**Background**

A geological survey company flies laser scanners over quarries, slopes and valleys that crews can't safely walk. Its present drones can't lift its best scanner. It needs an octocopter, a drone with eight rotors, for its own crews and a few partner firms. Launch sites are stony and often small.

**Goals**

- Carry a 20 kg scanner and hover with it for at least 8 minutes on one charge.
- Stay level and hold its heading with the full load when any one motor fails. A failed flight computer must not bring it down either.
- Let the operator stop every rotor from outside their reach, without relying on the flight computers.
- Change batteries by hand, without tools.
- Exchange a damaged arm with the others in place.

**Constraints**

- Volume: 20 aircraft a year.
- Cost: parts and assembly below 12,000 dollars, without batteries and scanner.
- Mass ready to fly, without scanner: at most 22 kg, so that two people can lift it.
- Size: at most 3 m across the turning blades, and 450 mm high without scanner.
- Scanner frame: it has its own legs and vibration isolators. It fixes from below with four M6 screws on a 166 × 256 mm rectangle, and locates on round ends 22 mm across.
- Scanner supply: 44.4 V nominal, 2 A, with position and time signals.
- Landing without scanner: touchdown at 1 m/s on hard ground without damage.
- Environment: strong sun, dust and a passing shower.
- No wiring outside, where scrub could catch it.

---

## What 20 kg asks of eight rotors

I size for 19.5 kg of aircraft, leads not counted, and 20 kg of scanner: 39.5 × 9.81 = 387 N.

- Hover: 387 / 8 = 48 N a rotor.
- One motor out: with lift, pitch, roll and yaw all balanced, the four hardest-worked rotors each carry 0.177 × 387 = 68 N.
- Full thrust: I want about twice the weight for gusts, so 95 N a rotor.
- Landing without scanner, at 1 m/s on four rubber buffers of 65 N/mm: they give about 9.4 mm, so 9.4 × 65 = 611 N a foot. I design for 650 N.
- Scanner at full thrust: 400 N on four feet.

## Layout choices

| Choice | Taken | Alternative | Why it loses |
|---|---|---|---|
| Rotors | Eight on one ring | Four arms with a rotor above and below each | The 3 m limit allows 1.24 m blades, which need less power. But the lower ones turn about 100 mm above the stones, and the drives are larger and dearer |
| Arm | Extruded aluminium tube with a plastic pod | One-piece carbon laminate | About 0.24 kg lighter each (estimate), but 160 hand-laid mouldings a year work against the cost aim |
| Pod | Moulded body, sintered top | Sintered in one piece | At 160 a year, the moulded pair with its tool's share costs well under half (estimate) |
| Supply | Two six-cell packs in series | The same packs in parallel | Half the volts means 210 A in hover instead of 105 A, and the scanner wants 44.4 V |

With motors 1,000 mm from the centre, neighbours stand 765 mm apart. Stock 28 inch (711 mm) propellers then leave 54 mm between discs. Neighbours turn opposite ways, so their torques cancel.

## Drives without gears

| State | Thrust | Torque | Motor gives |
|---|---|---|---|
| Laden hover | 48 N | 1.5 N m | 2.1 N m continuous |
| One motor out | 68 N | 2.1 N m | 2.1 N m continuous |
| Full thrust | 95 N | 3.0 N m | 3.0 N m peak |

The torques are estimates for this propeller. A flat 120 rpm/V motor gives them directly, so there is no reducer to buy or maintain; with one motor out it has no margin. The lower of its two 12 × 21 × 5 mm bearings carries the thrust. Full thrust draws 38 A from a 60 A speed controller.

The motor sits inside the pod. Propeller wash enters a slot in the arm, passes controller and motor, and leaves by the grille and ten floor slots, which also drain the pod. I expect the air to warm by 8 K.

## Arm and root

The tube is 56 wide, 50 high and 1.2 thick. Its weakest loaded section is at the outer root holes, 823 mm from the motor: 95 × 0.823 = 78 N m. With the holes taken out, the second moment is about 64,000 mm⁴, so the stress is 78,000 × 26 / 64,000 = 32 MPa. Three times that at a hole's edge is still below 100 MPa, against a yield of about 170 MPa; fatigue there is still to be worked out.

A slanted joint, bonded over an inner sleeve and backed by four screws, carries the pod. At the root, a sintered cuff holds the tube between the hub plates. Four posts pass through both, so the M5 screws clamp metal and not the thin tube.

## A hub set out from the scanner's rectangle

Two 2 mm plates, 57 mm apart, hold the arms. Eight upright webs between the arms keep the plates from shifting against each other. I place the webs 150 mm from the centre because the 166 × 256 mm points then fall exactly on four of their feet. Each load post therefore screws into a web, and both plates share a landing. I estimate 165 MPa in the plates at 650 N a post, about a third of what 7075-T6 yields at.

Packs hang below in a bay on a tray. Avionics stand above on gel mounts, under a plastic dome that radio passes through.

## Pieces and processes

| Pieces | Material | Process |
|---|---|---|
| Hub plates | Aluminium 7075-T6 | Laser-cut, drilled |
| Webs, motor seats | Aluminium 6061-T6 | Laser-cut, machined |
| Tray, heat spreaders | Aluminium 6061-T6 | Laser-cut |
| Arm tubes | Aluminium 6063-T6 | Extruded, sawn, routed |
| Pods | PC-ABS | Injection moulded, 0.6° draft on columns |
| Pod tops, cuffs, splice sleeves, grilles, bay, door, catches, mast | PA12 | Sintered, no tools |
| Dome, bowl | ASA | Thermoformed over male tools, so the walls taper |
| Posts, feet, seat sleeves, propeller caps | Aluminium 6061-T6 | Turned |
| Shaft adapters | Aluminium 7075-T6 | Turned |
| Avionics deck | Phenolic laminate | Laser-cut |
| Distributor, supply board | FR4 | Etched, populated |

Motors, speed controllers, propellers, packs, main switch, flight controllers, radios, plugs and rubber mounts are bought.

## Power, stopping and wiring

Full thrust takes 8 × 38 = 304 A, within the main switch's 350 A and the pack plugs' 400 A peak. A distributor between the plates feeds each arm through its own fuse. Two 2.5 mm² wires and a signal lead run inside each arm, through a grommet, to plugs at the hub. Plus and minus run side by side, so that their fields nearly cancel at the compass.

The main switch closes only while a latched button and a separate radio receiver both allow it. The operator latches the button, walks clear, then switches on and off by radio. A watchdog on the supply board hands the throttles to a standby flight controller within 50 ms of the main one falling silent.

## Building and servicing

Each arm is bonded in a jig and gets its harness, controller and motor on the bench. The eight slide onto the lower plate, which already carries distributor and webs. The upper plate closes the hub, and supply board and avionics follow. Then come tray, feet, bowl, packs, door and dome, and the propellers last.

For a battery change, one captive wing screw frees the rear door, and each pack slides out by its handle. To exchange an arm, dome, bowl and battery tray come off first. The lower plate's forked tongues then let that arm slide out alone.

## Check against the brief

| Target | Verdict |
|---|---|
| 20 kg payload | Met on thrust: 760 N against 387 N |
| 8 min laden hover | Met by estimate: 80% of 22 Ah at 105 A is 10 min |
| One motor out | Met on thrust: 70 N with leads against 95 N. Open on heat: 2.2 N m exceeds the continuous 2.1 N m, so the windings' temperature until landing must be worked out, or a stronger motor fitted; control to be tested |
| Flight computer fails | To be tested |
| Stop from outside | Drawn: a radio relay opens the main switch without the flight computers; its range from under the metal hub is to be tested |
| Batteries without tools | Met: one wing screw, and a handle on each pack |
| One arm exchanged alone | Met, after tray and covers come off |
| 22 kg | Open: 19.5 kg and less than 1 kg of leads by estimate, which is well over my own 17.2 kg budget; the split supply below must fit in the 1.5 kg left |
| 3 m across, 450 mm high | Met: 2.71 m, 376 mm |
| Scanner frame and supply | Met: four M6 in 22 mm ends on 166 × 256 mm; 44.4 V through a 3 A fuse, position and time from the main flight controller |
| Touchdown at 1 m/s | Met by estimate only with all four feet landing together. Two alone take about 900 N each, above my 650 N: buffers, posts and webs must be sized for that; a drop, also onto one side, to be tested |
| Sun, dust, shower | To be tested |
| No outside wiring | Met: all leads run inside arms, pods and covers |
| 12,000 dollars at 20 a year | Not costed, and to be priced before release; extruded arms, moulded pods, formed covers and stock drives serve it |

Weak spots:

- The arms swing at an estimated 22 to 26 Hz, which the rotors pass on the ground. All eight beat up and down together at about 32 Hz, near the 35 turns a second of unladen hover.
- With a rigidly mounted scanner, a hub mode near 47 Hz lies close to the 49 turns a second of laden hover. Propellers must be balanced, and the first airframe tap-tested with and without its scanner. Both points stay open: modes found near a hover speed must be moved by changing the stiffness of tubes or plates.
- The arms don't fold, which I accept.

One I don't accept: the packs in series and the main switch are single points of failure, and if one fails in flight, the aircraft falls. The supply board is another, since all eight throttles pass through it; they need a second path. Before release, the supply must be split into halves that can each feed all eight rotors (four lift at most 4 × 95 = 380 N, less than the laden 387 N), so that no single fault, even in the stop circuit, cuts both halves, while the operator's stop still does; until that is built in and tested, please don't fly this aircraft over or near people. So far this need is missed. Five things have to be worked out: packs that each give the full 44.4 V and bear the hover's 105 A alone; a way to join the halves at each speed controller, so that a short in one doesn't pull down the other; room for a second main switch and distributor, within the 1.5 kg that 19.5 kg and 1 kg of leads leave below 22 kg; a stop circuit for both switches; and the throttles' second path, within the same 1.5 kg. The model doesn't have this split yet: it still shows the packs in series behind one main switch, and one supply board.

design.py (build123d, millimetres) builds the pieces and their assembly, and ends with product, the parts list, where each made piece names the folder of its shop programs. Its other words: bodies: what moves as one, the first standing still; joins: how the copies of a body hold; joints: a tree, each at 0 in the pose drawn; cables: drawn only; order: each copy with the way it comes from, and how far; show: about six seconds of the product at work; carries: the load of its use; yearly: how many are made in a year; spec: the ratings, loads, sizes and flows of such a product; drives: what moves each axis; tools: tool points with their payload; balances: it walks, flies, swims or balances. Part 1 of 3:

FILE: design.py
"""Survey octocopter: eight hollow arms on a two-plate hub, a motor in each pod, packs in the bowl, avionics under the dome."""

import functools
import math

from build123d import *


# Layout. A spoke's x runs level from the hub's axis; an arm's x runs along its top face.
ARM_COUNT = 8
ARM_PITCH = 360 / ARM_COUNT
HEADING = -90
MOTOR_X = 1000
ARM_Z = 247
DROOP = 1.5
BLADE_ANGLES = (50, 16, 137, 100, 52, 178, 135, 95)
BOND = 0.15  # glue line of structural acrylic, on primed faces
SOCKET_BOND = 0.25  # the same where one piece goes into another, wide enough for the scatter of both
LEAD_IN, EDGE_BREAK = 0.5, 0.3

# Threads and their holes
CLEAR = {2.5: 2.9, 3: 3.4, 4: 4.5, 5: 5.5, 6: 6.6}
PITCH = {2.5: 0.45, 3: 0.5, 4: 0.7, 5: 0.8, 6: 1.0}
SUNK_HEAD = 2.24  # ISO 10642 head, in diameters
INSERT_L, INSERT_WALL, INSERT_DEPTH = 4, 0.5, 6
CLINCH_D = 4.2  # shank of M3 clinch nuts and standoffs
PILOT = {2.2: 1.7, 3.5: 2.8}  # for thread-forming screws

# The arms swing at 22 to 26 Hz, a quarter below the slowest hover (35 turns a second, unladen); the rotors pass that band on the ground.
# All eight beat up and down together at 32 Hz, which unbalance, a sideways force, hardly drives.
ARM_W, ARM_H, ARM_R, ARM_LEAN = 56, 50, 6, 5
TUBE_WALL = 1.2
TUBE_START = 94
SCARF_X, SCARF_ANGLE = 820, 55
VENT_X, VENT_L, VENT_W = 765, 76, 11
SPLICE_IN_TUBE, SPLICE_IN_POD, SPLICE_INSET, SPLICE_RIB_W, SPLICE_RIB_H = 35, 30, 4, 1.5, 0.2
SPLICE_SCREW_SPAN, SPLICE_SCREW_GAP, SPLICE_HOLE, SPLICE_BOSS_D, SPLICE_BOSS_H = 34, 26, 3.7, 8, 11

# Pod and grille
POD_W, POD_H, POD_LOW_R = 126, 80, 11
POD_DEEPENS, POD_SECTIONS = 805, 14
POD_WALL, TOP_WALL, SEAM_Z, NOSE_LAND = 2, 2.4, -6, 0.8
LIP_START, LIP_H, LIP_T, POD_RIB_T, ROOT_R, DRAFT = 857, 3, 1.3, 1.1, 0.5, 0.6
GRILLE_R, GRILLE_SMALL_R, GRILLE_SPAN, GRILLE_T = 52, 32, 70, 2
GRILLE_SUNK, GRILLE_GAP = 0.5, 0.4
LEDGE_W, LEDGE_T, GRILLE_RIB_H = 3.5, 1.6, 3
SHAFT_HOLE_D = 35
BIG_RINGS, SMALL_RINGS, RING_W, RING_WEB = (23, 29, 35), (6, 11.5, 17), 2.5, 2.5
GRILLE_SCREWS = ((48, 0), (-50, 35), (-50, -35))  # from the motor's axis
BOSS_D = 7
OUTLET_L, OUTLET_W, OUTLET_PITCH, OUTLETS, OUTLET_LAND = 34, 5, 8, 5, 10

# Motor seat, speed controller and heat spreader
SEAT_Z, SEAT_T, SEAT_R, SEAT_ARM_W, SEAT_HUB_D, SEAT_BORE = -54, 5, 41.5, 11, 47, 20
SEAT_PCD, COLUMN_D, COLUMN_LIP, COLUMN_PAD_D, COLUMN_PAD_H = 72, 10.2, 1.5, 12, 2.6
SLEEVE_D, SLEEVE_FLANGE_D, SLEEVE_FLANGE_T, SLEEVE_PROUD = 7, 11, 1, 0.3
SPREADER_X0, SPREADER_X1, SPREADER_W, SPREADER_T, SPREADER_Z = 871, 952, 50, 2, -48
SPREADER_SCREWS = ((917, -21.2), (917, 21.2), (946, 0))
ESC_X, ESC_L, ESC_W, ESC_H, ESC_SCREW_GAP, ESC_LEAD_Z = 905, 66, 36, 16, 50, 7
MR60, PHASE_X, PHASE_POLE_GAP, PHASE_SOCKET_TOP = (21, 8), 24, 6, 16

# Motor, an 8114 outrunner with 36 teeth and 42 magnets
MOTOR_D, MOTOR_H, MOTOR_FOOT_D, MOTOR_FOOT_H, MOTOR_PCD = 87, 38, 48, 7.5, 36
MOTOR_SHAFT_D, MOTOR_SPIGOT_H, MOTOR_HUB_D, MOTOR_LEAD_R = 12, 2.5, 27, 32
TEETH, MAGNETS, CORE_BORE, YOKE_D, CORE_D, CORE_Z, CORE_H, TOOTH_W = 36, 42, 49, 56, 80, 13, 14, 2.2
BELL_Z, BELL_BOSS_Z, RING_Z, RING_T = 29, 31, 11, 1.5
BELL_SPOKES, VANE_L, VANE_T, VANE_H = 8, 22, 1.2, 6
BEARING_D, BEARING_W, BEARING_SPLIT, BEARING_ZS = 21, 5, 14.9, (3.5, 24)  # 6801

# Shaft adapter, propeller and cap
SHAFT_D, SHAFT_FILLET, HUB_D, HUB_FLANGE_T, PROP_SEAT_Z = 17, 1, 32, 6, 42
FOOT_FLANGE_D, FOOT_FLANGE_T, BELL_PCD, SHAFT_BORE, SHAFT_BORE_L, PILOT_L = 33, 3.5, 25, 11, 42, 4
PROP_BORE, PROP_PCD, SPIGOT_H, PILOT_PLAY = 10, 23, 10, 0.04
PROP_D, PROP_HUB_D, PROP_T = 711, 30, 8
CAP_T = 5
CAP_RECESS, CAP_RECESS_D = 2.5, 10.2
# radius, leading edge, trailing edge, thickness, pitch angle
BLADE_ROOT = ((11, 8, -8, 7, 0), (25, 8, -8, 7, 0), (40, 8, -8, 6.5, 4), (55, 9, -9, 6, 9), (68, 10, -14, 5.5, 13), (80, 11, -23, 5, 15), (92, 12, -29, 5, 16))
BLADE = (BLADE_ROOT[-1], (150, 12, -26, 4.5, 13), (215, 12, -22, 4, 10), (280, 12, -17.5, 3, 8), (348, 12, -13, 2.5, 6))
BLADE_TIP = (BLADE[-1], (353, 11, -12, 2, 6), (PROP_D / 2, 8, -9, 1.5, 6))

# Hub
PLATE_T, LOWER_Z, UPPER_Z = 2, 188, 247  # undersides
PLATE_R, TONGUE_W, TONGUE_END = 164, 40, 184
WINDOW_IN, WINDOW_OUT, WINDOW_R, WINDOW_SPOKE = 104, 142, 7, 48
HAND_IN, HAND_OUT, HAND_SPOKE = 56, 90, 13  # windows over the arms' plugs
WEB_T, WEB_TOP_GAP, WEB_BOSS_W, WEB_BOSS_H, WEB_STRUT, WEB_NODE_D, WEB_THREAD_L = 8, 46, 8.2, 14, 4, 12, 10.5
SPOKE_WINDOW_L, SPOKE_WINDOW_W = 46, 20
POST_X, POST_SPAN, POST_GAP = 142, 70, 26
POST_D, POST_HOLE, POST_THREAD_L = 8, 8.2, 10
CUFF_START, CUFF_W, CUFF_R, CUFF_END_T = 89, 60, 7, 2
COLLAR_START, COLLAR_END, COLLAR_W, COLLAR_Z0, COLLAR_R = 170, 188.5, 65, 184.5, 11
COLLAR_SCREW_GAP, COLLAR_SCREW_Z = 57, 199
GLUE_PORT_D, GLUE_PORT_DEPTH = 2, 8
GROMMET_Z, GROMMET_HOLE, GROMMET_BORE = 231, 18, 8  # the hole passes an XT60 plug, the bore grips an arm's leads
BOWL_SCREW_Z = 177
LUG_START, LUG_END, LUG_W = 170, 180.2, 8
BED_GAP = 0.25  # the plates clamp the posts and stay clear of the cuff
FIT, RIB_T = 0.3, 2  # round sintered pieces, and their ribs

DOME_RIM_Z, DOME_TOP, CROWN_R, SHOULDER_R, SHOULDER_X = 216, 376, 200, 160, 24
DOME_WALL, BOWL_WALL = 1.3, 1.5
NOTCH_GAP, SCALLOP_R = 0.5, 5.5
BOWL_PROFILE, BOWL_CORNER = ((183.5, 215), (176, 130), (157, 40)), 10
FLUTE_R, FLUTE_TOP, FLUTE_FOOT = 14, (178, 96), (160, 24)
FOOT_BOSS_Z, FOOT_BOSS_R, FOOT_BOSS_H, FOOT_BOSS_DRAFT, FOOT_BOSS_CORNER = 36, 16, 115, 3, 3
CATCH_W, CATCH_T, CATCH_BARB, CATCH_PLAY, CATCH_RAMP, CATCH_ROOT, CATCH_PAD = 16, 2, 1.4, 0.5, 35, 20, 14
PRY_X, PRY_D = -70, 20
DOME_SCREW_Z, DOME_POST_D, DOME_THREAD_L = 226, 8, 9

# Feet, load posts and tray
FOOT_GRID, FOOT_D = (166, 256), 22
TIP_T, TIP_STUD, FOOT_THREAD_L, PIN_SPANNER_D, PIN_SPANNER_DEPTH = 22, 9, 12, 4, 4
LOAD_POST_D, LOAD_THREAD_L, STUD_L, STUD_IN, TOMMY_D = 12, 16, 25, 9, 4
TRAY_Z, TRAY_T, TRAY_W, TRAY_L, TRAY_WINDOW, TRAY_BAR = 44, 2, 156, 268, (104, 88), 16
WING_X, WING_W, WING_L, SILL_Y, SILL_W = 94, 32, 52, 148, 60

# Packs and their bay: each pack stands on edge, and slides in from the rear onto a fixed plug
PACK_L, PACK_W, PACK_H, PACK_R = 206, 61, 91, 4
HANDLE_OUT, HANDLE_W, HANDLE_H, HANDLE_BAR = 32, 14, 83, 7
PACK_SOCKET_Z, PACK_SOCKET_DEPTH, PACK_POLE_GAP, PACK_PIN_D = 60, 16, 16, 10
PACK_PLUG, PACK_PLUG_H, PLUG_SCREW_GAP, PLUG_FLANGE_T, PLUG_SEAT = (18, 34), 16, 44, 3, 7
BAY_T, BAY_END_T, BAY_PLAY, BAY_MOUTH, BAY_BAR = 2, 3, 1, 112, 7
BAY_SCREW_X, BAY_SCREW_PITCH, BAY_BOSS_D, BAY_RIB_T = 72, 101, 10, 3
LINTEL_Y, LINTEL_W, LINTEL_H, LINTEL_T = 163, 108, 26, 3
STOP_X, STOP_WINDOW_D, STOP_D, STOP_THREAD_L, STOP_L = 37, 20, 16, 10, 24

# Battery hatch at the rear
HATCH_Z, HATCH_W, HATCH_H, HATCH_R, HATCH_GAP, DOOR_T = 107, 134, 122, 6, 0.6, 2
TONGUE_Y, HOOK_W, HOOK_T, HOOK_PLAY = 142, 40, 3, (0.2, 1)
LATCH_Z, LATCH_Y, LATCH_NECK, LATCH_THREAD_L, LATCH_BOSS_D = 153, 168, 13, 8, 14
PAD_L, PAD_W, PAD_T, PAD_SQUEEZE = 60, 14, 6, 2

# Electrics
PACK_VOLTS, PEAK_AMPS, PAYLOAD_AMPS = 44.4, 38, 2  # two packs in series, 50.4 V when full; one motor at full thrust; the scanner
DISTRIBUTOR_D, DISTRIBUTOR_T, DISTRIBUTOR_LIFT, DISTRIBUTOR_PCD = 160, 2.4, 10, 146
XT60, XT60_R, XT60_POLE_GAP, XT60_PIN_D, XT60_SOCKET_H, XT60_PLUG_H = (15.5, 8), 70, 7.2, 3.5, 8, 10
BATTERY_PAD_X, BATTERY_WAY_D, BOARD_HOLE, PIN_HOLE, WIRE_HOLE = 18, 70, 3.2, 4.5, 6.5
SUPPLY_D, SUPPLY_T, SUPPLY_LIFT, SUPPLY_PCD = 112, 1.6, 8, 96
GH_PITCH, GH_L, GH_H, GH_PLUG_L, GH_MOUTH_R = 1.25, 4.2, 4.2, 3, 54
CLIK_PITCH, CLIK_W, CLIK_H, CLIK_PLUG_H = 2, 6.8, 9, 4
THROTTLE_WAYS, FEED_WAYS, CONTROL_WAYS, PAYLOAD_WAYS = 2, 4, 15, 2
FEED_ANGLES, CONTROL_ANGLES = (157.5, -22.5), (22.5, 202.5)  # main, standby
FEED_SOCKET_R, SUPPLY_FEED_R, PAYLOAD_SOCKET_R = 58, 49.5, 72
LEAD_WAY_R, UPPER_BORE = 68, 70
SWITCH_Y, SWITCH_L, SWITCH_W, SWITCH_H, SWITCH_SCREW_GAP, SWITCH_POLE_GAP = -60, 50, 60, 22, 70, 14
DECK_GRID, DECK_LIFT, DECK_T, DECK_SPINE, DECK_WINGS = (60, 144), 25, 2, (74, 158), (152, 60)
DAMPER_D, DAMPER_H, DAMPER_STUD = 12, 16, 5
CONTROLLER_Y, CONTROLLER_W, CONTROLLER_H, CONTROLLER_GRID = 42, 56, 16, 45
RADIO_X, RADIO_W, RADIO_L, RADIO_H, RADIO_SCREW_GAP = 58, 28, 48, 12, 36
MAST_H, MAST_D, MAST_FLANGE_T, MAST_SCREW_GAP = 56, 14, 3, 32
GNSS_D, GNSS_H = 60, 16
SOCKET_OUT = 4  # how far a plugged socket stands off a module
PLUG_GRIP = 0.04  # how much a plug spreads its socket

UP = (Align.CENTER, Align.CENTER, Align.MIN)
DOWN = (Align.CENTER, Align.CENTER, Align.MAX)
LOWER_TOP, UPPER_TOP = LOWER_Z + PLATE_T, UPPER_Z + PLATE_T
POST_L = UPPER_Z - LOWER_TOP
COLLAR_H, COLLAR_Z = UPPER_TOP - COLLAR_Z0, (UPPER_TOP + COLLAR_Z0) / 2
MOTOR_Z = SEAT_Z + SEAT_T
ADAPTER_Z = MOTOR_Z + MOTOR_H
ADAPTER_L = PROP_SEAT_Z - ADAPTER_Z
SHAFT_BORE_POINT = SHAFT_BORE / 2 / math.tan(math.radians(140 / 2))
LEDGE_Z = -GRILLE_SUNK - GRILLE_T
ESC_Z = SPREADER_Z + SPREADER_T
TRAY_TOP = TRAY_Z + TRAY_T
PACK_Z, PACK_GAP = TRAY_TOP + BAY_T, PACK_W + 2 * BAY_PLAY + BAY_T
BAY_W, ROOF_Z = 2 * PACK_GAP + BAY_T, PACK_Z + PACK_H + BAY_PLAY
PAD_Y = PACK_L / 2 + HANDLE_OUT - PAD_SQUEEZE + PAD_T
SLEEVE_L, COLUMN_TOP = POD_H + SEAT_Z, SEAT_Z - SLEEVE_PROUD
FOOT_L, LOAD_POST_L = TRAY_Z - TIP_T, LOWER_Z - TRAY_TOP
DISTRIBUTOR_Z, SUPPLY_Z = LOWER_Z + DISTRIBUTOR_LIFT, UPPER_Z + SUPPLY_LIFT
DECK_Z = UPPER_Z + DECK_LIFT + DAMPER_H
DECK_TOP = DECK_Z + DECK_T
BETWEEN = ARM_PITCH / 2

MOTOR_AXIS = Axis((MOTOR_X, 0, 0), (0, 0, 1))
SCARF_FOOT_X = SCARF_X - ARM_H * math.tan(math.radians(SCARF_ANGLE))
NOSE_X = SCARF_FOOT_X + NOSE_LAND
DROOPED = Pos(0, 0, ARM_Z) * Rot(0, DROOP, 0)
DOME_CROWN = Vector(0, DOME_TOP - CROWN_R)
DOME_SHOULDER = DOME_CROWN + Vector(SHOULDER_X, math.sqrt((CROWN_R - SHOULDER_R) ** 2 - SHOULDER_X ** 2))
# the webs stand in the planes of the load posts
WEB_R, WEB_FOOT_X = (abs(v) for v in tuple(Vector(FOOT_GRID).rotate(Axis.Z, -3 * BETWEEN) / 2)[:2])


def circle_of(diameter, count, start=0):
    """Points evenly spaced on a circle."""
    return [(diameter / 2 * math.cos(a), diameter / 2 * math.sin(a)) for a in (math.radians(start + 360 * k / count) for k in range(count))]


def grid_of(x_gap, y_gap, x=0):
    """The four corners of a rectangle."""
    return [(x + i * x_gap / 2, j * y_gap / 2) for i in (-1, 1) for j in (-1, 1)]


def on_bowl(z, inset=0.0):
    """A place on the bowl's wall over +x, or that far inside it, whose z points out of the wall."""
    outward = (BOWL_ARC.intersect(Axis((0, z, 0), (1, 0, 0)))[0].center() - BOWL_ARC.arc_center).normalized()
    x, z = tuple(BOWL_ARC.arc_center + outward * (BOWL_ARC.radius - inset))[:2]
    return Location(Plane((x, 0, z), x_dir=(0, 1, 0), z_dir=(outward.X, 0, outward.Y)))


def dome_radius(z, inset=0.0):
    """The radius of the dome's shoulder at height z, or of a face that far inside it."""
    return SHOULDER_X + math.sqrt((SHOULDER_R - inset) ** 2 - (z - DOME_SHOULDER.Y) ** 2)


BOWL_ARC = Edge.make_three_point_arc(*BOWL_PROFILE)
LUG_INSET = BOWL_WALL + 0.06
LUG_INSERT = Pos(on_bowl(BOWL_SCREW_Z, LUG_INSET).position.X - 0.2, 0, BOWL_SCREW_Z) * Rot(0, 90, 0)
DOME_POST_L = round(dome_radius(DOME_SCREW_Z + DOME_POST_D / 2, DOME_WALL) - WEB_R - WEB_T / 2, 1)
GAPS = [Rot(0, 0, BETWEEN + k * ARM_PITCH) for k in range(ARM_COUNT)]
DOME_FIXINGS = [GAPS[0], GAPS[3]]
POSTS = grid_of(POST_SPAN, POST_GAP, POST_X)
FEET = grid_of(*FOOT_GRID)
SPLICE_SCREWS = grid_of(SPLICE_SCREW_SPAN, SPLICE_SCREW_GAP, SCARF_FOOT_X)  # two in the tube, two in the pod
COLLAR_SCREWS = [(COLLAR_END, s * COLLAR_SCREW_GAP / 2) for s in (-1, 1)]
WEB_FEET, WEB_HEADS = ([tuple((gap * Pos(WEB_R, s * x)).position)[:2] for gap in GAPS for s in (-1, 1)] for x in (WEB_FOOT_X, WEB_TOP_GAP / 2))
WEB_SCREWS = [point for point in WEB_FEET if all(math.dist(point, foot) > 1 for foot in FEET)]
BAY_SCREWS = [(s * BAY_SCREW_X, k * BAY_SCREW_PITCH) for s in (-1, 1) for k in (-1, 0, 1)]
RADIO_SCREWS = [(0, s * RADIO_SCREW_GAP / 2) for s in (-1, 1)]
COLUMNS = circle_of(SEAT_PCD, 4, 45)
MOTOR_SCREWS = circle_of(MOTOR_PCD, 4)
BELL_SCREWS = circle_of(BELL_PCD, 4)
PROP_SCREWS = circle_of(PROP_PCD, 4, 45)
ESC_SCREWS = [(s * ESC_SCREW_GAP / 2, 0) for s in (-1, 1)]
DISTRIBUTOR_SCREWS = circle_of(DISTRIBUTOR_PCD, 4, BETWEEN)
SUPPLY_SCREWS = grid_of(*(2 * v for v in circle_of(SUPPLY_PCD, 1, 3 * BETWEEN)[0]))
SWITCH_SCREWS = [(s * SWITCH_SCREW_GAP / 2, SWITCH_Y) for s in (-1, 1)]
DECK_SCREWS = grid_of(*DECK_GRID)
MODULE_SCREWS = [(x, y + s * CONTROLLER_Y) for s in (-1, 1) for x, y in grid_of(CONTROLLER_GRID, CONTROLLER_GRID)] + grid_of(2 * RADIO_X, RADIO_SCREW_GAP)
PACK_POLES = [(s * PACK_POLE_GAP / 2, 0) for s in (-1, 1)]
PLUG_SCREWS = [(s * PLUG_SCREW_GAP / 2, 0) for s in (-1, 1)]
PACKS = [Pos(s * PACK_GAP / 2, 0, PACK_Z) for s in (-1, 1)]
PACK_SOCKET = Pos(0, -PACK_L / 2, PACK_SOCKET_Z) * Rot(90, 0, 0)
PACK_PLUGS = [pack * PACK_SOCKET * Pos(0, 0, PLUG_SEAT) for pack in PACKS]
REARWARD = Rot(-90, 0, 0)
LATCH = Pos(0, LATCH_Y, LATCH_Z) * REARWARD
STOP_BUTTON = Pos(STOP_X, LINTEL_Y, LATCH_Z) * REARWARD
MAST_SCREWS = [(s * MAST_SCREW_GAP / 2, 0) for s in (-1, 1)]
GNSS_SCREWS = [(0, s * MAST_SCREW_GAP / 2) for s in (-1, 1)]


# ---------------------------------------------------------------- arm


def arm_section(x, inset=0.0, width=ARM_W, depth=ARM_H):
    """The arm's outline at x: flat on top, with leaning sides and round corners."""
    lean = math.radians(ARM_LEAN)
    low_r = ARM_R + (POD_LOW_R - ARM_R) * (depth - ARM_H) / (POD_H - ARM_H)
    top, bottom = (width / 2 - inset / math.cos(lean) - z * math.tan(lean) for z in (inset, depth - inset))
    with BuildSketch(Plane.YZ.offset(x)) as section:
        Polygon((top, -inset), (-top, -inset), (-bottom, inset - depth), (bottom, inset - depth), align=None)
        fillet(section.vertices().group_by(Axis.Y)[-1], ARM_R - inset)
        fillet(section.vertices().group_by(Axis.Y)[0], low_r - inset)
    return section.sketch


def arm_bar(x0, x1, inset=0.0):
    with BuildPart() as bar:
        extrude(arm_section(x0, inset), x1 - x0, dir=(1, 0, 0))
    return bar.part


def scarf(shift=0):
    """The slanted face where tube and pod meet, or one beside it."""
    return Plane((SCARF_X + shift, 0, 0), x_dir=(0, 1, 0), z_dir=Vector(1, 0, 0).rotate(Axis.Y, SCARF_ANGLE))


def make_arm_tube():
    with BuildPart() as tube:
        add(arm_bar(TUBE_START, SCARF_X + 1))
        add(arm_bar(TUBE_START, SCARF_X + 1, TUBE_WALL), mode=Mode.SUBTRACT)
        split(bisect_by=scarf(), keep=Keep.BOTTOM)
        with BuildSketch():
            with Locations((VENT_X, 0)):
                SlotOverall(VENT_L, VENT_W)
        extrude(amount=-2 * TUBE_WALL, mode=Mode.SUBTRACT)
        with Locations(*[DROOPED.inverse() * Pos(x, y, LOWER_TOP) for x, y in POSTS]):
            Cylinder(POST_HOLE / 2, POST_L, align=UP, mode=Mode.SUBTRACT)
        with Locations(*[(x, y, TUBE_WALL - ARM_H) for x, y in SPLICE_SCREWS[:2]]):
            Hole(SPLICE_HOLE / 2, TUBE_WALL)
    return tube.part


def make_root_cuff():
    with BuildPart() as cuff:
        with BuildSketch(Plane.YZ.offset(CUFF_START)) as sleeve:
            with Locations((0, LOWER_TOP + POST_L / 2)):
                Trapezoid(CUFF_W, POST_L - 2 * BED_GAP, 90 - ARM_LEAN, rotation=180)
            fillet(sleeve.vertices(), CUFF_R)
        extrude(amount=COLLAR_START - CUFF_START)
        with BuildSketch(Plane.YZ.offset(COLLAR_START)):
            with Locations((0, COLLAR_Z)):
                RectangleRounded(COLLAR_W, COLLAR_H, COLLAR_R)
        extrude(amount=COLLAR_END - COLLAR_START)
        fillet(cuff.faces().sort_by(Axis.X)[-1].edges(), 1.5)
        # beds for the tongues of both plates
        for z, align in ((UPPER_Z - BED_GAP, UP), (LOWER_TOP + BED_GAP, DOWN)):
            with Locations(((CUFF_START + TONGUE_END + FIT) / 2, 0, z)):
                Box(TONGUE_END + FIT - CUFF_START, TONGUE_W + 2 * FIT, 10, align=align, mode=Mode.SUBTRACT)
        # lug for the bowl's screw, faced to lie on the bowl's wall
        with Locations((LUG_START, 0, LOWER_TOP + BED_GAP)):
            Box(LUG_END - LUG_START, LUG_W, LOWER_TOP + BED_GAP - BOWL_SCREW_Z + LUG_W / 2, align=(Align.MIN, Align.CENTER, Align.MAX))
        with Locations(on_bowl(BOWL_SCREW_Z, LUG_INSET)):
            Box(LUG_W + 2, LUG_W + 2, 1, align=UP, mode=Mode.SUBTRACT)
        with Locations(LUG_INSERT):
            Hole(3 / 2 + INSERT_WALL, INSERT_DEPTH)
        # windows between the posts
        with BuildSketch(Plane.XY.offset(LOWER_TOP)):
            with Locations((POST_X, 0)):
                RectangleRounded(SPOKE_WINDOW_L + 4, TONGUE_W - 4, WINDOW_R)
        extrude(amount=POST_L, mode=Mode.SUBTRACT)
        # socket for the tube, with a shoulder and a lead-in
        add(DROOPED * arm_bar(TUBE_START, COLLAR_END + 5, -SOCKET_BOND), mode=Mode.SUBTRACT)
        with BuildSketch(Plane.YZ.offset(CUFF_START + CUFF_END_T)):
            with Locations((0, LOWER_TOP + POST_L / 2 + 1)):
                RectangleRounded(ARM_W - 12, ARM_H - 4, ARM_R)
        extrude(amount=TUBE_START - CUFF_START, mode=Mode.SUBTRACT)
        chamfer(cuff.faces().sort_by(Axis.X)[-1].inner_wires()[0].edges(), LEAD_IN)
        with Locations(*[(x, y, UPPER_Z) for x, y in POSTS]):
            Hole(POST_D / 2 + BOND, POST_L)
        with Locations(Plane.YZ.offset(CUFF_START) * Pos(0, GROMMET_Z)):
            Cylinder(GROMMET_HOLE / 2, CUFF_END_T, align=UP, mode=Mode.SUBTRACT)
        # the two small screws in the collar's face close the ports through which the tube's glue goes in
        with Locations(*[Pos(x, y, COLLAR_SCREW_Z) * Rot(0, 90, 0) for x, y in COLLAR_SCREWS]):
            Hole(PILOT[2.2] / 2, GLUE_PORT_DEPTH)
        with Locations((COLLAR_END - GLUE_PORT_DEPTH, 0, COLLAR_SCREW_Z)):
            Cylinder(GLUE_PORT_D / 2, COLLAR_SCREW_GAP + GLUE_PORT_D, rotation=(90, 0, 0), mode=Mode.SUBTRACT)
    return cuff.part


def pillar(diameter, length, thread, thread_l, edge):
    """A post that is bored through and tapped at both ends."""
    with BuildPart() as post:
        Cylinder(diameter / 2, length, align=UP)
        chamfer(post.edges().filter_by(GeomType.CIRCLE), edge)
        Hole((thread - PITCH[thread]) / 2)
        with Locations((0, 0, 0), (0, 0, length - thread_l)):
            Cylinder(thread / 2, thread_l, align=UP, mode=Mode.SUBTRACT)
    return post.part


def make_root_post():
    return pillar(POST_D, POST_L, 5, POST_THREAD_L, EDGE_BREAK)


def make_splice_sleeve():
    x0, x1 = SCARF_X - 3 * ARM_H, SCARF_X + ARM_H
    with BuildPart() as spigot:
        add(arm_bar(x0, x1, POD_WALL + SOCKET_BOND))
        split(bisect_by=Plane.XY.offset(SEAM_Z - BOND), keep=Keep.BOTTOM)
        add(arm_bar(x0, x1, TOP_WALL + SOCKET_BOND))
    with BuildPart() as sleeve:
        # six low ribs centre it in the tube's glue line; they are scraped if it goes in tight
        with BuildSketch(Plane.YZ.offset(x0)):
            with Locations((0, -ARM_H / 2)):
                Rectangle(ARM_W, SPLICE_RIB_W)
                with GridLocations(ARM_W / 2, 0, 2, 1):
                    Rectangle(SPLICE_RIB_W, ARM_H)
        extrude(amount=x1 - x0)
        add(arm_bar(x0, x1, TUBE_WALL + SOCKET_BOND - SPLICE_RIB_H), mode=Mode.INTERSECT)
        add(arm_bar(x0, x1, TUBE_WALL + SOCKET_BOND))
        split(bisect_by=scarf(), keep=Keep.BOTTOM)
        add(spigot.part)
        split(bisect_by=scarf(-SPLICE_IN_TUBE), keep=Keep.TOP)
        split(bisect_by=scarf(SPLICE_IN_POD), keep=Keep.BOTTOM)
        add(arm_bar(x0, x1, SPLICE_INSET), mode=Mode.SUBTRACT)
        with BuildSketch():
            with Locations((VENT_X, 0)):
                SlotOverall(VENT_L + 2, VENT_W + 2)
        extrude(amount=-2 * SPLICE_INSET, mode=Mode.SUBTRACT)
        # screws from below back up the glue on the side that thrust pulls
        with Locations(*[(x, y, SPLICE_BOSS_H - ARM_H) for x, y in SPLICE_SCREWS]):
            Cylinder(SPLICE_BOSS_D / 2, SPLICE_BOSS_H - SPLICE_INSET, align=DOWN)
            Hole(PILOT[3.5] / 2, SPLICE_BOSS_H)
    return sleeve.part


def swell(x, start):
    """Rises smoothly from 0 at start to 1 at the motor."""
    return (1 - math.cos(math.pi * max(x - start, 0) / (MOTOR_X - start))) / 2


def pod_size(x):
    return ARM_W + (POD_W - ARM_W) * swell(x, SCARF_X), ARM_H + (POD_H - ARM_H) * swell(x, POD_DEEPENS)


def stations(start, count):
    return [start + (MOTOR_X - start) * k / (count - 1) for k in range(count)]


@functools.cache
def pod_body(inset=0.0):
    """The teardrop: the arm's section swells to the motor and is turned round it."""
    sections = [arm_section(x, inset, *pod_size(x)) for x in stations(POD_DEEPENS, POD_SECTIONS)]
    with BuildPart() as body:
        add(arm_bar(SCARF_X - 2 * ARM_H, POD_DEEPENS, inset))
        loft(sections)
        revolve(sections[-1].split(Plane.XZ, Keep.TOP), MOTOR_AXIS, 180)
    return body.part


def teardrop(grow=0.0, x=0, z=0):
    """The grille's outline round a motor at x."""
    big, small = GRILLE_R + grow, GRILLE_SMALL_R + grow
    sin = (big - small) / GRILLE_SPAN
    cos = math.sqrt(1 - sin * sin)
    with BuildSketch(Plane((x, 0, z))) as drop:
        with BuildLine():
            nose = ThreePointArc((-big * sin, -big * cos), (big, 0), (-big * sin, big * cos))
            tail = ThreePointArc((-GRILLE_SPAN - small * sin, small * cos), (-GRILLE_SPAN - small, 0), (-GRILLE_SPAN - small * sin, -small * cos))
            Line(nose @ 1, tail @ 0)
            Line(tail @ 1, nose @ 0)
        make_face()
    return drop.sketch


def tapered_boss(diameter, height):
    """A boss that hangs from z = 0 and widens downward by the draft."""
    return Cone(diameter / 2 + height * math.tan(math.radians(DRAFT)), diameter / 2, height, align=DOWN)


def core_pin(diameter, depth):
    """A hole that goes down from z = 0 and narrows by the draft."""
    return Cone(diameter / 2 - depth * math.tan(math.radians(DRAFT)), diameter / 2, depth, align=DOWN, mode=Mode.SUBTRACT)


def pod_fittings():
    """Ribbed columns for the motor seat, whose ribs also centre it, and bosses for the heat spreader."""
    with BuildPart() as fittings:
        with BuildSketch(Plane((MOTOR_X, 0, SEAT_Z + COLUMN_LIP))):
            with PolarLocations(SEAT_PCD / 2, 4, 45):
                Rectangle(POD_W / 2, POD_RIB_T, align=(Align.MIN, Align.CENTER))
        extrude(amount=-POD_H / 2, taper=-DRAFT)
        with Locations((MOTOR_X, 0, COLUMN_TOP)):
            Cylinder(SEAT_R + FIT, 2 * COLUMN_LIP, align=UP, mode=Mode.SUBTRACT)
        with Locations(*[(MOTOR_X + x, y, COLUMN_TOP) for x, y in COLUMNS]):
            tapered_boss(COLUMN_D, POD_H / 2)
        for x, y in SPREADER_SCREWS:
            with Locations((x, y, SPREADER_Z)):
                tapered_boss(BOSS_D, POD_H / 2)
                core_pin(3 + 2 * INSERT_WALL, pod_size(x)[1] + SPREADER_Z - 1.5 * POD_WALL)
        add(pod_body(0.7 * POD_WALL), mode=Mode.INTERSECT)
    return fittings.part


def pod_shell(wall, keep):
    with BuildPart() as shell:
        add(pod_body())
        add(pod_body(wall), mode=Mode.SUBTRACT)
        split(bisect_by=scarf(), keep=Keep.TOP)
        split(bisect_by=Plane.XY.offset(SEAM_Z), keep=keep)
    return shell.part


def make_pod():
    """Moulded: at 160 a year, pod and top with the tool's share cost well under half of a pod sintered in one piece."""
    with BuildPart() as pod:
        add(pod_shell(POD_WALL, Keep.BOTTOM))
        split(bisect_by=Plane.YZ.offset(NOSE_X), keep=Keep.TOP)
        add(pod_fittings())
        fillet(pod.edges(Select.NEW), ROOT_R)
        # level pads under the two sleeves that stand on the rising floor, and the bores of all four
        with Locations(*[(MOTOR_X + x, y, -POD_H) for x, y in COLUMNS if x < 0]):
            Cone(COLUMN_PAD_D / 2 - EDGE_BREAK, COLUMN_PAD_D / 2, COLUMN_PAD_H, align=UP)
        with Locations(*[(MOTOR_X + x, y, SEAT_Z) for x, y in COLUMNS]):
            core_pin(SLEEVE_D + 2 * BOND + 2 * SLEEVE_L * math.tan(math.radians(DRAFT)), SLEEVE_L + 1)
        with Locations(*[(x, y, POD_WALL - ARM_H) for x, y in SPLICE_SCREWS[2:]]):
            Hole(SPLICE_HOLE / 2, POD_WALL)
        # The rotor's wash rams 6 litres a second into the arm's slot, over controller and motor, and out by the grille
        # and these slots, which also drain. The 55 W of laden hover warm that air by 8 K
        with BuildSketch(Plane((MOTOR_X, 0, -POD_H - 1))):
            with GridLocations(OUTLET_PITCH, OUTLET_L + OUTLET_LAND, OUTLETS, 2):
                SlotOverall(OUTLET_L, OUTLET_W, rotation=90)
        extrude(amount=3 * POD_WALL, mode=Mode.SUBTRACT)
    return pod.part


def lip_section(x):
    """The lip that locates the top in the pod and carries the glue line."""
    inside = pod_size(x)[0] / 2 + SEAM_Z * math.tan(math.radians(ARM_LEAN)) - POD_WALL
    with BuildSketch(Plane.YZ.offset(x)) as section:
        Polygon((inside + 0.1, SEAM_Z + 2), (inside - LIP_T - 0.5, SEAM_Z + 4), (inside - LIP_T - 0.5, SEAM_Z - LIP_H), (inside - 0.55, SEAM_Z - LIP_H), align=None)
    return section.sketch


def make_pod_top():
    sections = [lip_section(x) for x in stations(LIP_START, POD_SECTIONS - 3)]
    with BuildPart() as lip:
        loft(sections)
        mirror(about=Plane.XZ)
        revolve(sections[-1], MOTOR_AXIS, -180)
    with BuildPart() as top:
        add(pod_shell(TOP_WALL, Keep.TOP))
        add(lip.part)
        with Locations((LIP_START, 0, -POD_WALL / 2)):
            Box(MOTOR_X - GRILLE_SPAN - GRILLE_SMALL_R - LIP_START, LIP_T, LIP_H + TOP_WALL, align=(Align.MIN, Align.CENTER, Align.MAX))
        # recess, ledge and bosses for the grille
        extrude(teardrop(GRILLE_GAP + POD_WALL, MOTOR_X, -POD_WALL / 2), LEDGE_Z - LEDGE_T + POD_WALL / 2, dir=(0, 0, 1))
        extrude(teardrop(GRILLE_GAP, MOTOR_X, LEDGE_Z), 2 * GRILLE_T, dir=(0, 0, 1), mode=Mode.SUBTRACT)
        extrude(teardrop(-LEDGE_W, MOTOR_X, LEDGE_Z), -2 * LEDGE_T, dir=(0, 0, 1), mode=Mode.SUBTRACT)
        with Locations(*[(MOTOR_X + x, y, LEDGE_Z) for x, y in GRILLE_SCREWS]):
            Cone(BOSS_D / 2, BOSS_D / 2 + 0.1, INSERT_L + 0.5, align=DOWN)
            Hole(2.5 / 2 + INSERT_WALL, INSERT_DEPTH)
    return top.part


def make_seat_sleeve():
    """Bonded in a column of the pod, and a little longer: the seat's screw clamps metal only, and the flange takes the thrust."""
    with BuildPart() as sleeve:
        Cylinder(SLEEVE_D / 2, SLEEVE_L, align=UP)
        chamfer(sleeve.edges().sort_by(Axis.Z)[-1], EDGE_BREAK)
        Cylinder(SLEEVE_FLANGE_D / 2, SLEEVE_FLANGE_T, align=DOWN)
        Hole(CLEAR[4] / 2)
    return sleeve.part


def ring_slots(radii):
    with BuildSketch() as slots:
        for r in radii:
            Circle(r + RING_W / 2)
            Circle(r - RING_W / 2, mode=Mode.SUBTRACT)
        Rectangle(2 * GRILLE_R, RING_WEB, rotation=45, mode=Mode.SUBTRACT)
        Rectangle(2 * GRILLE_R, RING_WEB, rotation=-45, mode=Mode.SUBTRACT)
    return slots.sketch


def make_grille():
    with BuildPart() as grille:
        extrude(teardrop(), -GRILLE_T, dir=(0, 0, 1))
        # ribs under the webs bear a hand's push
        for x, radius in ((0, GRILLE_R), (-GRILLE_SPAN, GRILLE_SMALL_R)):
            with Locations((x, 0, -GRILLE_T)), PolarLocations(0, 2, 45, 180):
                Box(2 * (radius - LEDGE_W - 2), RING_WEB, GRILLE_RIB_H, align=DOWN)
        Hole(SHAFT_HOLE_D / 2)
        with BuildSketch():
            add(ring_slots(BIG_RINGS[::-1]))
            with Locations((-GRILLE_SPAN, 0)):
                add(ring_slots(SMALL_RINGS[::-1]))
        extrude(amount=-GRILLE_T, mode=Mode.SUBTRACT)
        with Locations(*GRILLE_SCREWS):
            CounterSinkHole(CLEAR[2.5] / 2, 2.5 * SUNK_HEAD / 2, counter_sink_angle=90)
    return grille.part


def make_motor_seat():
    with BuildPart() as seat:
        with BuildSketch() as cross:
            Circle(SEAT_HUB_D / 2)
            for angle in (45, 135):
                Rectangle(2 * SEAT_R + 2, SEAT_ARM_W, rotation=angle)
            Circle(SEAT_R, mode=Mode.INTERSECT)
            fillet(cross.vertices().filter_by(lambda v: Vector(v).length < SEAT_R - 1 and abs(v.Y) > 1), SEAT_T)
        extrude(amount=SEAT_T)
        Hole(SEAT_BORE / 2)
        with Locations(*MOTOR_SCREWS):
            Hole(CLEAR[4] / 2)
        with Locations(*COLUMNS):
            Hole(4 / 2)
    return seat.part


def make_heat_spreader():
    with BuildPart() as spreader:
        with BuildSketch():
            with Locations(((SPREADER_X0 + SPREADER_X1) / 2 - ESC_X, 0)):
                RectangleRounded(SPREADER_X1 - SPREADER_X0, SPREADER_W, 5)
        extrude(amount=SPREADER_T)
        with Locations(*ESC_SCREWS, *[(x - ESC_X, y) for x, y in SPREADER_SCREWS]):
            Hole(CLEAR[3] / 2)
    return spreader.part


# ---------------------------------------------------------------- rotor


def make_shaft_adapter():
    hub_z, spigot_r = ADAPTER_L - HUB_FLANGE_T, (PROP_BORE - PILOT_PLAY) / 2
    with BuildPart() as adapter:
        with BuildSketch(Plane.XZ) as half:
            Polygon((0, SHAFT_BORE_L + SHAFT_BORE_POINT), (SHAFT_BORE / 2, SHAFT_BORE_L), (SHAFT_BORE / 2, PILOT_L), (MOTOR_SHAFT_D / 2, PILOT_L), (MOTOR_SHAFT_D / 2, 0),
                    (FOOT_FLANGE_D / 2, 0), (FOOT_FLANGE_D / 2, FOOT_FLANGE_T), (SHAFT_D / 2, FOOT_FLANGE_T), (SHAFT_D / 2, hub_z), (HUB_D / 2, hub_z),
                    (HUB_D / 2, ADAPTER_L), (spigot_r, ADAPTER_L), (spigot_r, ADAPTER_L + SPIGOT_H), (0, ADAPTER_L + SPIGOT_H), align=None)
            fillet(half.vertices().filter_by(lambda v: v.X == SHAFT_D / 2), SHAFT_FILLET)
            chamfer(half.vertices().filter_by(lambda v: v.Y == 0 or v.X > 0 and v.Y == ADAPTER_L + SPIGOT_H), LEAD_IN)
        revolve(axis=Axis.Z)
        # the bell's screws, with a way for the driver through the upper flange
        with Locations(*BELL_SCREWS):
            Hole(CLEAR[3] / 2)
        with Locations(*[(x, y, ADAPTER_L) for x, y in PROP_SCREWS]):
            Hole(3 / 2, HUB_FLANGE_T)
    return adapter.part


def make_propeller_cap():
    with BuildPart() as cap:
        Cylinder(HUB_D / 2, CAP_T, align=UP)
        Hole(CAP_RECESS_D / 2, CAP_RECESS)
        chamfer(cap.edges().filter_by(GeomType.CIRCLE).filter_by(lambda e: e.radius > HUB_D / 4), LEAD_IN)
        with Locations(*[(x, y, CAP_T) for x, y in PROP_SCREWS]):
            CounterSinkHole(CLEAR[3] / 2, 3 * SUNK_HEAD / 2, counter_sink_angle=90)
    return cap.part


def aerofoil(radius, lead, trail, thickness, pitch):
    """A blade's section; it is symmetrical at the shank and cambered further out."""
    chord = lead - trail
    camber = min(0.35, (chord - 16) / 40) * thickness
    crest = lead - 0.6 * chord
    with BuildSketch(Plane.YZ.offset(radius) * Pos(0, PROP_T / 2) * Rot(0, 0, pitch)) as foil:
        with BuildLine():
            for side in (1, -1):
                Bezier((lead, 0), (lead, side * 0.75 * thickness), (crest, side * 0.5 * thickness + 2 * camber), (trail, side * 0.3))
            Line((trail, -0.3), (trail, 0.3))
        make_face()
    return foil.sketch


def make_propeller_ccw():
    with BuildPart() as blade:
        for stations in (BLADE_ROOT, BLADE, BLADE_TIP):
            loft([aerofoil(*station) for station in stations])
    with BuildPart() as propeller:
        Cylinder(PROP_HUB_D / 2, PROP_T, align=UP)
        with PolarLocations(0, 2):
            add(blade.part)
        Hole(PROP_BORE / 2)
        with Locations(*PROP_SCREWS):
            Hole(3.1 / 2)
    return propeller.part


def make_propeller_cw():
    with BuildPart() as propeller:
        add(mirror(make_propeller_ccw(), Plane.XZ, mode=Mode.PRIVATE))
    return propeller.part


def make_motor_base():
    with BuildPart() as base:
        Cylinder(MOTOR_FOOT_D / 2, MOTOR_FOOT_H, align=UP)
        Cylinder(MOTOR_HUB_D / 2, BELL_Z, align=UP)
        Box(MOTOR_LEAD_R, 13, MOTOR_FOOT_H, align=(Align.MAX, Align.CENTER, Align.MIN))
        with BuildSketch(Plane.XY.offset(CORE_Z)):
            Circle(CORE_BORE / 2)
            with PolarLocations((CORE_BORE + MOTOR_HUB_D) / 4, 8):
                Circle(3.5, mode=Mode.SUBTRACT)
        extrude(amount=CORE_H)
        Hole(BEARING_D / 2 - 1.5)
        Hole(BEARING_D / 2, BEARING_ZS[0] + BEARING_W)
        with Locations((0, 0, BELL_Z)):
            Hole(BEARING_D / 2, BEARING_W)
        with Locations(*MOTOR_SCREWS):
            Hole(4 / 2, MOTOR_FOOT_H)
    return base.part


def make_motor_stator():
    with BuildPart() as core:
        with BuildSketch(Plane.XY.offset(CORE_Z)):
            Circle(YOKE_D / 2)
            with PolarLocations((YOKE_D + CORE_D) / 4 - 0.5, TEETH):
                Rectangle((CORE_D - YOKE_D) / 2, TOOTH_W)
            with PolarLocations(CORE_D / 2 - 0.8, TEETH):
                Rectangle(1.4, 5)
            Circle(CORE_BORE / 2, mode=Mode.SUBTRACT)
        extrude(amount=CORE_H)
    return core.part


def make_motor_winding():
    coil_l, coil_w, overhang = 9, 4.6, 2.5
    with BuildPart() as winding:
        with Locations((0, 0, CORE_Z + CORE_H / 2)), PolarLocations(YOKE_D / 2 + 1 + coil_l / 2, TEETH):
            Box(coil_l, coil_w, CORE_H + 2 * overhang)
            Box(coil_l, TOOTH_W, CORE_H, mode=Mode.SUBTRACT)
        with BuildSketch(Plane.XY.offset(CORE_Z - overhang)):
            Circle(YOKE_D / 2 + 2)
            Circle(YOKE_D / 2, mode=Mode.SUBTRACT)
        extrude(amount=overhang - 0.5)
    return winding.part


def make_motor_bell():
    r, shaft_r, collar_r, boss_r = MOTOR_D / 2, MOTOR_SHAFT_D / 2, BEARING_SPLIT / 2, FOOT_FLANGE_D / 2
    spigot_r, top = shaft_r - PILOT_PLAY / 2, MOTOR_H + MOTOR_SPIGOT_H
    with BuildPart() as bell:
        with BuildSketch(Plane.XZ):
            Polygon((0, 1), (collar_r, 1), (collar_r, BEARING_ZS[0]), (shaft_r, BEARING_ZS[0]), (shaft_r, BELL_Z), (collar_r, BELL_Z), (collar_r, BELL_BOSS_Z),
                    (boss_r, BELL_BOSS_Z), (boss_r + 2, MOTOR_H - 3), (r - 2, MOTOR_H - 5), (r - 2, BELL_Z), (r, BELL_Z), (r, MOTOR_H - 3), (boss_r + 1, MOTOR_H),
                    (spigot_r, MOTOR_H), (spigot_r, top - LEAD_IN), (spigot_r - LEAD_IN, top), (0, top), align=None)
        revolve(axis=Axis.Z)
        with Locations((0, 0, MOTOR_H)):
            # a fan vane on each spoke
            with PolarLocations(r - 1 - VANE_L / 2, BELL_SPOKES, 180 / BELL_SPOKES):
                Box(VANE_L, VANE_T, VANE_H)
            with PolarLocations(30, BELL_SPOKES):
                Hole(8.5, MOTOR_H - BELL_BOSS_Z)
            with Locations(*BELL_SCREWS):
                Hole(3 / 2, MOTOR_H - BELL_BOSS_Z)
    return bell.part


def make_motor_magnets():
    """The steel ring closes the flux behind the magnets, which are as high as the stator's stack and level with it."""
    with BuildPart() as ring:
        with BuildSketch(Plane.XY.offset(RING_Z)):
            Circle(MOTOR_D / 2)
            Circle(MOTOR_D / 2 - RING_T, mode=Mode.SUBTRACT)
        extrude(amount=BELL_Z - RING_Z)
        with BuildSketch(Plane.XY.offset(CORE_Z)):
            with PolarLocations(CORE_D / 2 + 1.3, MAGNETS):
                Rectangle(1.8, 4.8)
        extrude(amount=CORE_H)
    return ring.part


def bush(outside, inside, length):
    with BuildPart() as ring:
        Cylinder(outside / 2, length, align=UP)
        Hole(inside / 2)
    return ring.part


def make_bearing_outer_ring():
    return bush(BEARING_D, BEARING_SPLIT + 0.1, BEARING_W)


def make_bearing_inner_ring():
    return bush(BEARING_SPLIT, MOTOR_SHAFT_D, BEARING_W)


def make_speed_controller():
    fin_h = 4
    with BuildPart() as esc:
        with BuildSketch():
            RectangleRounded(ESC_L, ESC_W, 3)
        extrude(amount=ESC_H - fin_h)
        with Locations((4 - ESC_L / 2, 0, ESC_H - fin_h)), GridLocations(0, 4.5, 1, 7):
            Box(ESC_L / 2 + PHASE_X - 10, 1.5, fin_h, align=(Align.MIN, Align.CENTER, Align.MIN))
        with BuildSketch(Plane((PHASE_X, 0, 0))):
            add(keyed(*MR60))
        extrude(amount=PHASE_SOCKET_TOP)
        with Locations((PHASE_X, 0, PHASE_SOCKET_TOP)), GridLocations(0, PHASE_POLE_GAP, 1, 3):
            Hole(XT60_PIN_D / 2, XT60_SOCKET_H - 0.5)
        with Locations(*ESC_SCREWS):
            Hole(3 / 2, 6)
    return esc.part


# ---------------------------------------------------------------- hub


def sector(inner, outer, spoke):
    """One of eight windows in a ring, between spokes of that width."""
    near, far = (x * math.tan(math.radians(BETWEEN)) - spoke / 2 / math.cos(math.radians(BETWEEN)) for x in (inner, outer))
    with BuildSketch() as window:
        Polygon((inner, -near), (outer, -far), (outer, far), (inner, near), align=None)
        fillet(window.vertices(), WINDOW_R)
    return window.sketch


def hub_plate_outline():
    """An eight-spoked wheel with a tongue for each arm."""
    with BuildSketch() as wheel:
        Circle(PLATE_R)
        for k in range(ARM_COUNT // 2):
            RectangleRounded(2 * TONGUE_END, TONGUE_W, 3, rotation=k * ARM_PITCH)
        with PolarLocations(0, ARM_COUNT, BETWEEN):
            add(sector(WINDOW_IN, WINDOW_OUT, WINDOW_SPOKE), mode=Mode.SUBTRACT)
        with PolarLocations(POST_X, ARM_COUNT):
            SlotOverall(SPOKE_WINDOW_L, SPOKE_WINDOW_W, mode=Mode.SUBTRACT)
        with PolarLocations(0, ARM_COUNT), Locations(*POSTS):
            Circle(CLEAR[5] / 2, mode=Mode.SUBTRACT)
    return wheel.sketch


def make_lower_plate():
    with BuildPart() as plate:
        with BuildSketch():
            add(hub_plate_outline())
            # each tongue is forked round the lug, so that one arm slides out with the others in place
            with PolarLocations(LUG_START - FIT, ARM_COUNT):
                Rectangle(TONGUE_END, LUG_W + 2 * FIT, align=(Align.MIN, Align.CENTER), mode=Mode.SUBTRACT)
        extrude(amount=PLATE_T)
        Hole(BATTERY_WAY_D / 2)
        with Locations(*WEB_FEET):
            Hole(CLEAR[5] / 2)
        with Locations(*DISTRIBUTOR_SCREWS, *SWITCH_SCREWS):
            Hole(CLINCH_D / 2)
    return plate.part


def make_upper_plate():
    with BuildPart() as plate:
        with BuildSketch():
            add(hub_plate_outline())
            # with the dome off, two fingers reach each arm's plug
            with PolarLocations(0, ARM_COUNT):
                add(sector(HAND_IN, HAND_OUT, HAND_SPOKE), mode=Mode.SUBTRACT)
        extrude(amount=PLATE_T)
        Hole(UPPER_BORE / 2)
        with Locations(*WEB_HEADS):
            Hole(CLEAR[5] / 2)
        with Locations(*SUPPLY_SCREWS, *DECK_SCREWS):
            Hole(CLINCH_D / 2)
    return plate.part

def web_outline(stock=0.0):
    """A cross-braced frame with a boss at each corner; stock lengthens the bosses."""
    node, aside = Vector(0, DOME_SCREW_Z - LOWER_TOP), Vector(WEB_BOSS_W / 2 - WEB_STRUT / 2 - EDGE_BREAK, 0)
    foot, head = Vector(WEB_FOOT_X, WEB_BOSS_H - WEB_STRUT), Vector(WEB_TOP_GAP / 2, POST_L - WEB_BOSS_H + WEB_STRUT)
    with BuildSketch() as frame:
        with Locations((foot.X, (WEB_BOSS_H - stock) / 2), (head.X, POST_L - (WEB_BOSS_H - stock) / 2)):
            Rectangle(WEB_BOSS_W, WEB_BOSS_H + stock)
        for a, b in ((foot + aside, head + aside), (foot - aside, node), (head - aside, node)):
            SlotCenterPoint((a + b) / 2, b, WEB_STRUT)
        mirror(about=Plane.YZ)
        with Locations(node):
            Circle(WEB_NODE_D / 2)
    return frame.sketch


def make_hub_web():
    """Stands between two arms and keeps the plates from shifting. A load post screws into its foot, so both plates share a landing:
    650 N a post (1 m/s) stress them to 165 MPa."""
    with BuildPart() as web:
        extrude(web_outline(), WEB_T)
        with Locations((0, DOME_SCREW_Z - LOWER_TOP)):
            Hole(CLEAR[4] / 2)
        for gap, y, turn in ((2 * WEB_FOOT_X, 0, 90), (WEB_TOP_GAP, POST_L, -90)):
            with Locations(Pos(0, y, WEB_T / 2) * Rot(turn, 0, 0)), GridLocations(gap, 0, 2, 1):
                Hole(5 / 2, WEB_THREAD_L)
                Hole((5 - PITCH[5]) / 2, WEB_THREAD_L + 2 * PITCH[5])
    return web.part


def dome_body(inset=0.0, skirt=0.0):
    """The dome as a solid, a crown and a shoulder arc, drawn in by inset and lengthened downward by skirt."""
    rim_z, r = DOME_RIM_Z - skirt, SHOULDER_R - inset
    rim = Vector(dome_radius(rim_z, inset), rim_z)
    knee, top = DOME_SHOULDER + (DOME_SHOULDER - DOME_CROWN).normalized() * r, Vector(0, DOME_TOP - inset)
    with BuildPart() as body:
        with BuildSketch(Plane.XZ):
            with BuildLine():
                RadiusArc(top, knee, CROWN_R - inset)
                RadiusArc(knee, rim, r)
                Polyline(rim, (0, rim_z), top)
            make_face()
        revolve(axis=Axis.Z)
    return body.part


def notch(scalloped):
    """What dome and bowl leave free round a collar; the dome also clears the two screw heads."""
    with BuildSketch(Plane.YZ.offset(COLLAR_START)) as outline:
        with Locations((0, COLLAR_Z)):
            RectangleRounded(COLLAR_W + 2 * NOTCH_GAP, COLLAR_H + 2 * NOTCH_GAP, COLLAR_R + NOTCH_GAP)
        if scalloped:
            with Locations((0, UPPER_TOP)), GridLocations(POST_GAP, 0, 2, 1):
                Circle(SCALLOP_R)
    with BuildPart() as cutter:
        extrude(outline.sketch, COLLAR_END - COLLAR_START)
    return cutter.part


def make_dome():
    with BuildPart() as dome:
        add(dome_body())
        add(dome_body(DOME_WALL), mode=Mode.SUBTRACT)
        with PolarLocations(0, ARM_COUNT):
            add(notch(True), mode=Mode.SUBTRACT)
        # two screws behind the side arms lock it on
        with Locations(*[gap * Pos(COLLAR_END, 0, DOME_SCREW_Z) * Rot(0, 90, 0) for gap in DOME_FIXINGS]):
            Hole(CLEAR[4] / 2, COLLAR_END - PLATE_R)
    return dome.part


def make_dome_post():
    return pillar(DOME_POST_D, DOME_POST_L, 4, DOME_THREAD_L, EDGE_BREAK)


def make_dome_catch():
    """A pad that is bonded in the dome, a leg that stands on the upper plate, and a finger that snaps under it.
    The four seat the dome and keep it from rattling; with its screws out, their ramps let go at about 25 N."""
    finger, root, ramp = PLATE_R + CATCH_PLAY, UPPER_TOP + CATCH_ROOT, math.tan(math.radians(CATCH_RAMP))
    barb, hook = PLATE_R - CATCH_BARB, UPPER_Z - CATCH_BARB * ramp
    with BuildPart() as catch:
        with BuildSketch(Plane.XZ):
            Polygon((finger - 9, UPPER_TOP), (finger - 5, UPPER_TOP), (finger - 5, root), (finger, root), (finger, UPPER_Z + CATCH_PLAY * ramp), (barb, hook), (barb, hook - 1),
                    (finger + 0.5, hook - 6.5), (finger + CATCH_T, hook - 6.5), (finger + CATCH_T, root), (finger + 15, root), (finger + 15, root + CATCH_PAD), (finger - 9, root + CATCH_PAD), align=None)
        extrude(amount=CATCH_W / 2, both=True)
        add(dome_body(DOME_WALL + BOND), mode=Mode.INTERSECT)
    return catch.part


@functools.cache
def fluted_body(inset=0.0, skirt=0.0):
    """The bowl as a solid with its flutes, drawn in by inset and lengthened upward by skirt."""
    rim_z, floor_z = BOWL_PROFILE[0][1] + skirt, BOWL_PROFILE[-1][1] + inset
    flute = Vector(FLUTE_FOOT[0] - FLUTE_TOP[0], 0, FLUTE_FOOT[1] - FLUTE_TOP[1])
    with BuildPart() as scoop:
        with BuildSketch(Plane.XZ):
            SlotCenterPoint(Vector(FLUTE_TOP).add(FLUTE_FOOT) / 2, FLUTE_TOP, 2 * (FLUTE_R + inset))
            split(bisect_by=Plane((*FLUTE_TOP, 0), z_dir=(flute.Z, -flute.X, 0)))
        revolve(axis=Axis((FLUTE_TOP[0], 0, FLUTE_TOP[1]), flute))
    with BuildPart() as body:
        with BuildSketch(Plane.XZ) as half:
            with Locations((0, floor_z)):
                Rectangle(COLLAR_END, rim_z - floor_z, align=(Align.MIN, Align.MIN))
            with Locations(BOWL_ARC.arc_center):
                Circle(BOWL_ARC.radius - inset, mode=Mode.INTERSECT)
            fillet(half.vertices().group_by(Axis.Y)[0].sort_by(Axis.X)[-1], BOWL_CORNER - inset)
        revolve(axis=Axis.Z)
        with PolarLocations(0, ARM_COUNT, BETWEEN):
            add(scoop.part, mode=Mode.SUBTRACT)
    return body.part


def bowl_body(inset=0.0, skirt=0.0):
    """The same with a boss for each foot."""
    with BuildPart() as boss:
        Cone(FOOT_BOSS_R - inset, FOOT_BOSS_R - inset + FOOT_BOSS_H * math.tan(math.radians(FOOT_BOSS_DRAFT)), FOOT_BOSS_H, align=UP)
        fillet(boss.edges().sort_by(Axis.Z)[0], FOOT_BOSS_CORNER - inset)
    with BuildPart() as body:
        add(fluted_body(inset, skirt))
        with Locations(*[Pos(x, y, FOOT_BOSS_Z + inset) * Rot(0, 0, math.degrees(math.atan2(-y, -x))) for x, y in FEET]):
            add(boss.part)
    return body.part


def hatch_way(gap=0.0):
    """The hatch's outline, less a gap all round, drawn through the bowl's rear wall."""
    with BuildPart() as prism:
        with BuildSketch(Plane.XZ.offset(-COLLAR_END)):
            with Locations((0, HATCH_Z)):
                RectangleRounded(HATCH_W - 2 * gap, HATCH_H - 2 * gap, HATCH_R - gap)
        extrude(amount=COLLAR_END - FOOT_GRID[1] / 2)
    return prism.part


def make_hatch_door():
    """Hooks into the tray, swings shut, and is drawn home by one captive wing screw; its pads then press both packs onto their plugs."""
    sill, middle = HATCH_Z - HATCH_H / 2 + HATCH_GAP, PACK_Z + PACK_H / 2
    inside = (Align.CENTER, Align.MIN, Align.MIN)
    with BuildPart() as ribs:
        with Locations((0, TONGUE_Y - HOOK_T, sill)):
            Box(HOOK_W, HATCH_W / 2, 2 * HOOK_T, align=inside)
            Box(RIB_T, HATCH_W / 2, middle + PAD_L / 2 - sill, align=inside)
        with Locations((0, LATCH_Y + 1, middle)):
            Box(RIB_T, HATCH_W / 2, LATCH_Z - middle, align=inside)
        with Locations((0, PAD_Y, middle)):
            Box(PACK_GAP, HATCH_W / 2, RIB_T, align=(Align.CENTER, Align.MIN, Align.CENTER))
            with GridLocations(PACK_GAP, 0, 2, 1):
                Box(RIB_T, HATCH_W / 2, PAD_L, align=(Align.CENTER, Align.MIN, Align.CENTER))
                Box(PAD_W + 2, RIB_T, PAD_L + 2, align=(Align.CENTER, Align.MIN, Align.CENTER))
        add(fluted_body(DOOR_T / 2), mode=Mode.INTERSECT)
    with BuildPart() as door:
        add(hatch_way(HATCH_GAP))
        add(fluted_body(), mode=Mode.INTERSECT)
        add(fluted_body(DOOR_T, 1), mode=Mode.SUBTRACT)
        add(ribs.part)
        with Locations((0, TONGUE_Y - HOOK_T, TRAY_Z - 1)):
            Box(HOOK_W, HOOK_T, sill - TRAY_Z + 1, align=inside)
        chamfer(door.edges().filter_by(Axis.X).group_by(Axis.Z)[0], LEAD_IN)
        with Locations(LATCH):
            Cylinder(LATCH_BOSS_D / 2, LATCH_NECK, align=UP)
            Cylinder(5 / 2 + INSERT_WALL, 2 * LATCH_NECK, mode=Mode.SUBTRACT)
        with Locations(STOP_BUTTON):
            Cylinder(STOP_WINDOW_D / 2, COLLAR_END - LINTEL_Y, align=UP, mode=Mode.SUBTRACT)
    return door.part


def make_hatch_screw():
    """Its neck turns free in the door's insert, which its thread can't fall back through."""
    wing_w, wing_h, wing_t, collar_d, collar_h = 28, 12, 3, 11, 5
    with BuildPart() as screw:
        with BuildSketch(Plane.XZ):
            with Locations((0, 1 + wing_h / 2)):
                RectangleRounded(wing_w, wing_h, wing_h / 3)
        extrude(amount=wing_t / 2, both=True)
        Cylinder(collar_d / 2, collar_h, align=UP)
        Cylinder(3.8 / 2, LATCH_NECK, align=DOWN)
        with Locations((0, 0, -LATCH_NECK)):
            Cylinder(5 / 2, LATCH_THREAD_L, align=DOWN)
        chamfer(screw.edges().sort_by(Axis.Z)[0], LEAD_IN)
    return screw.part
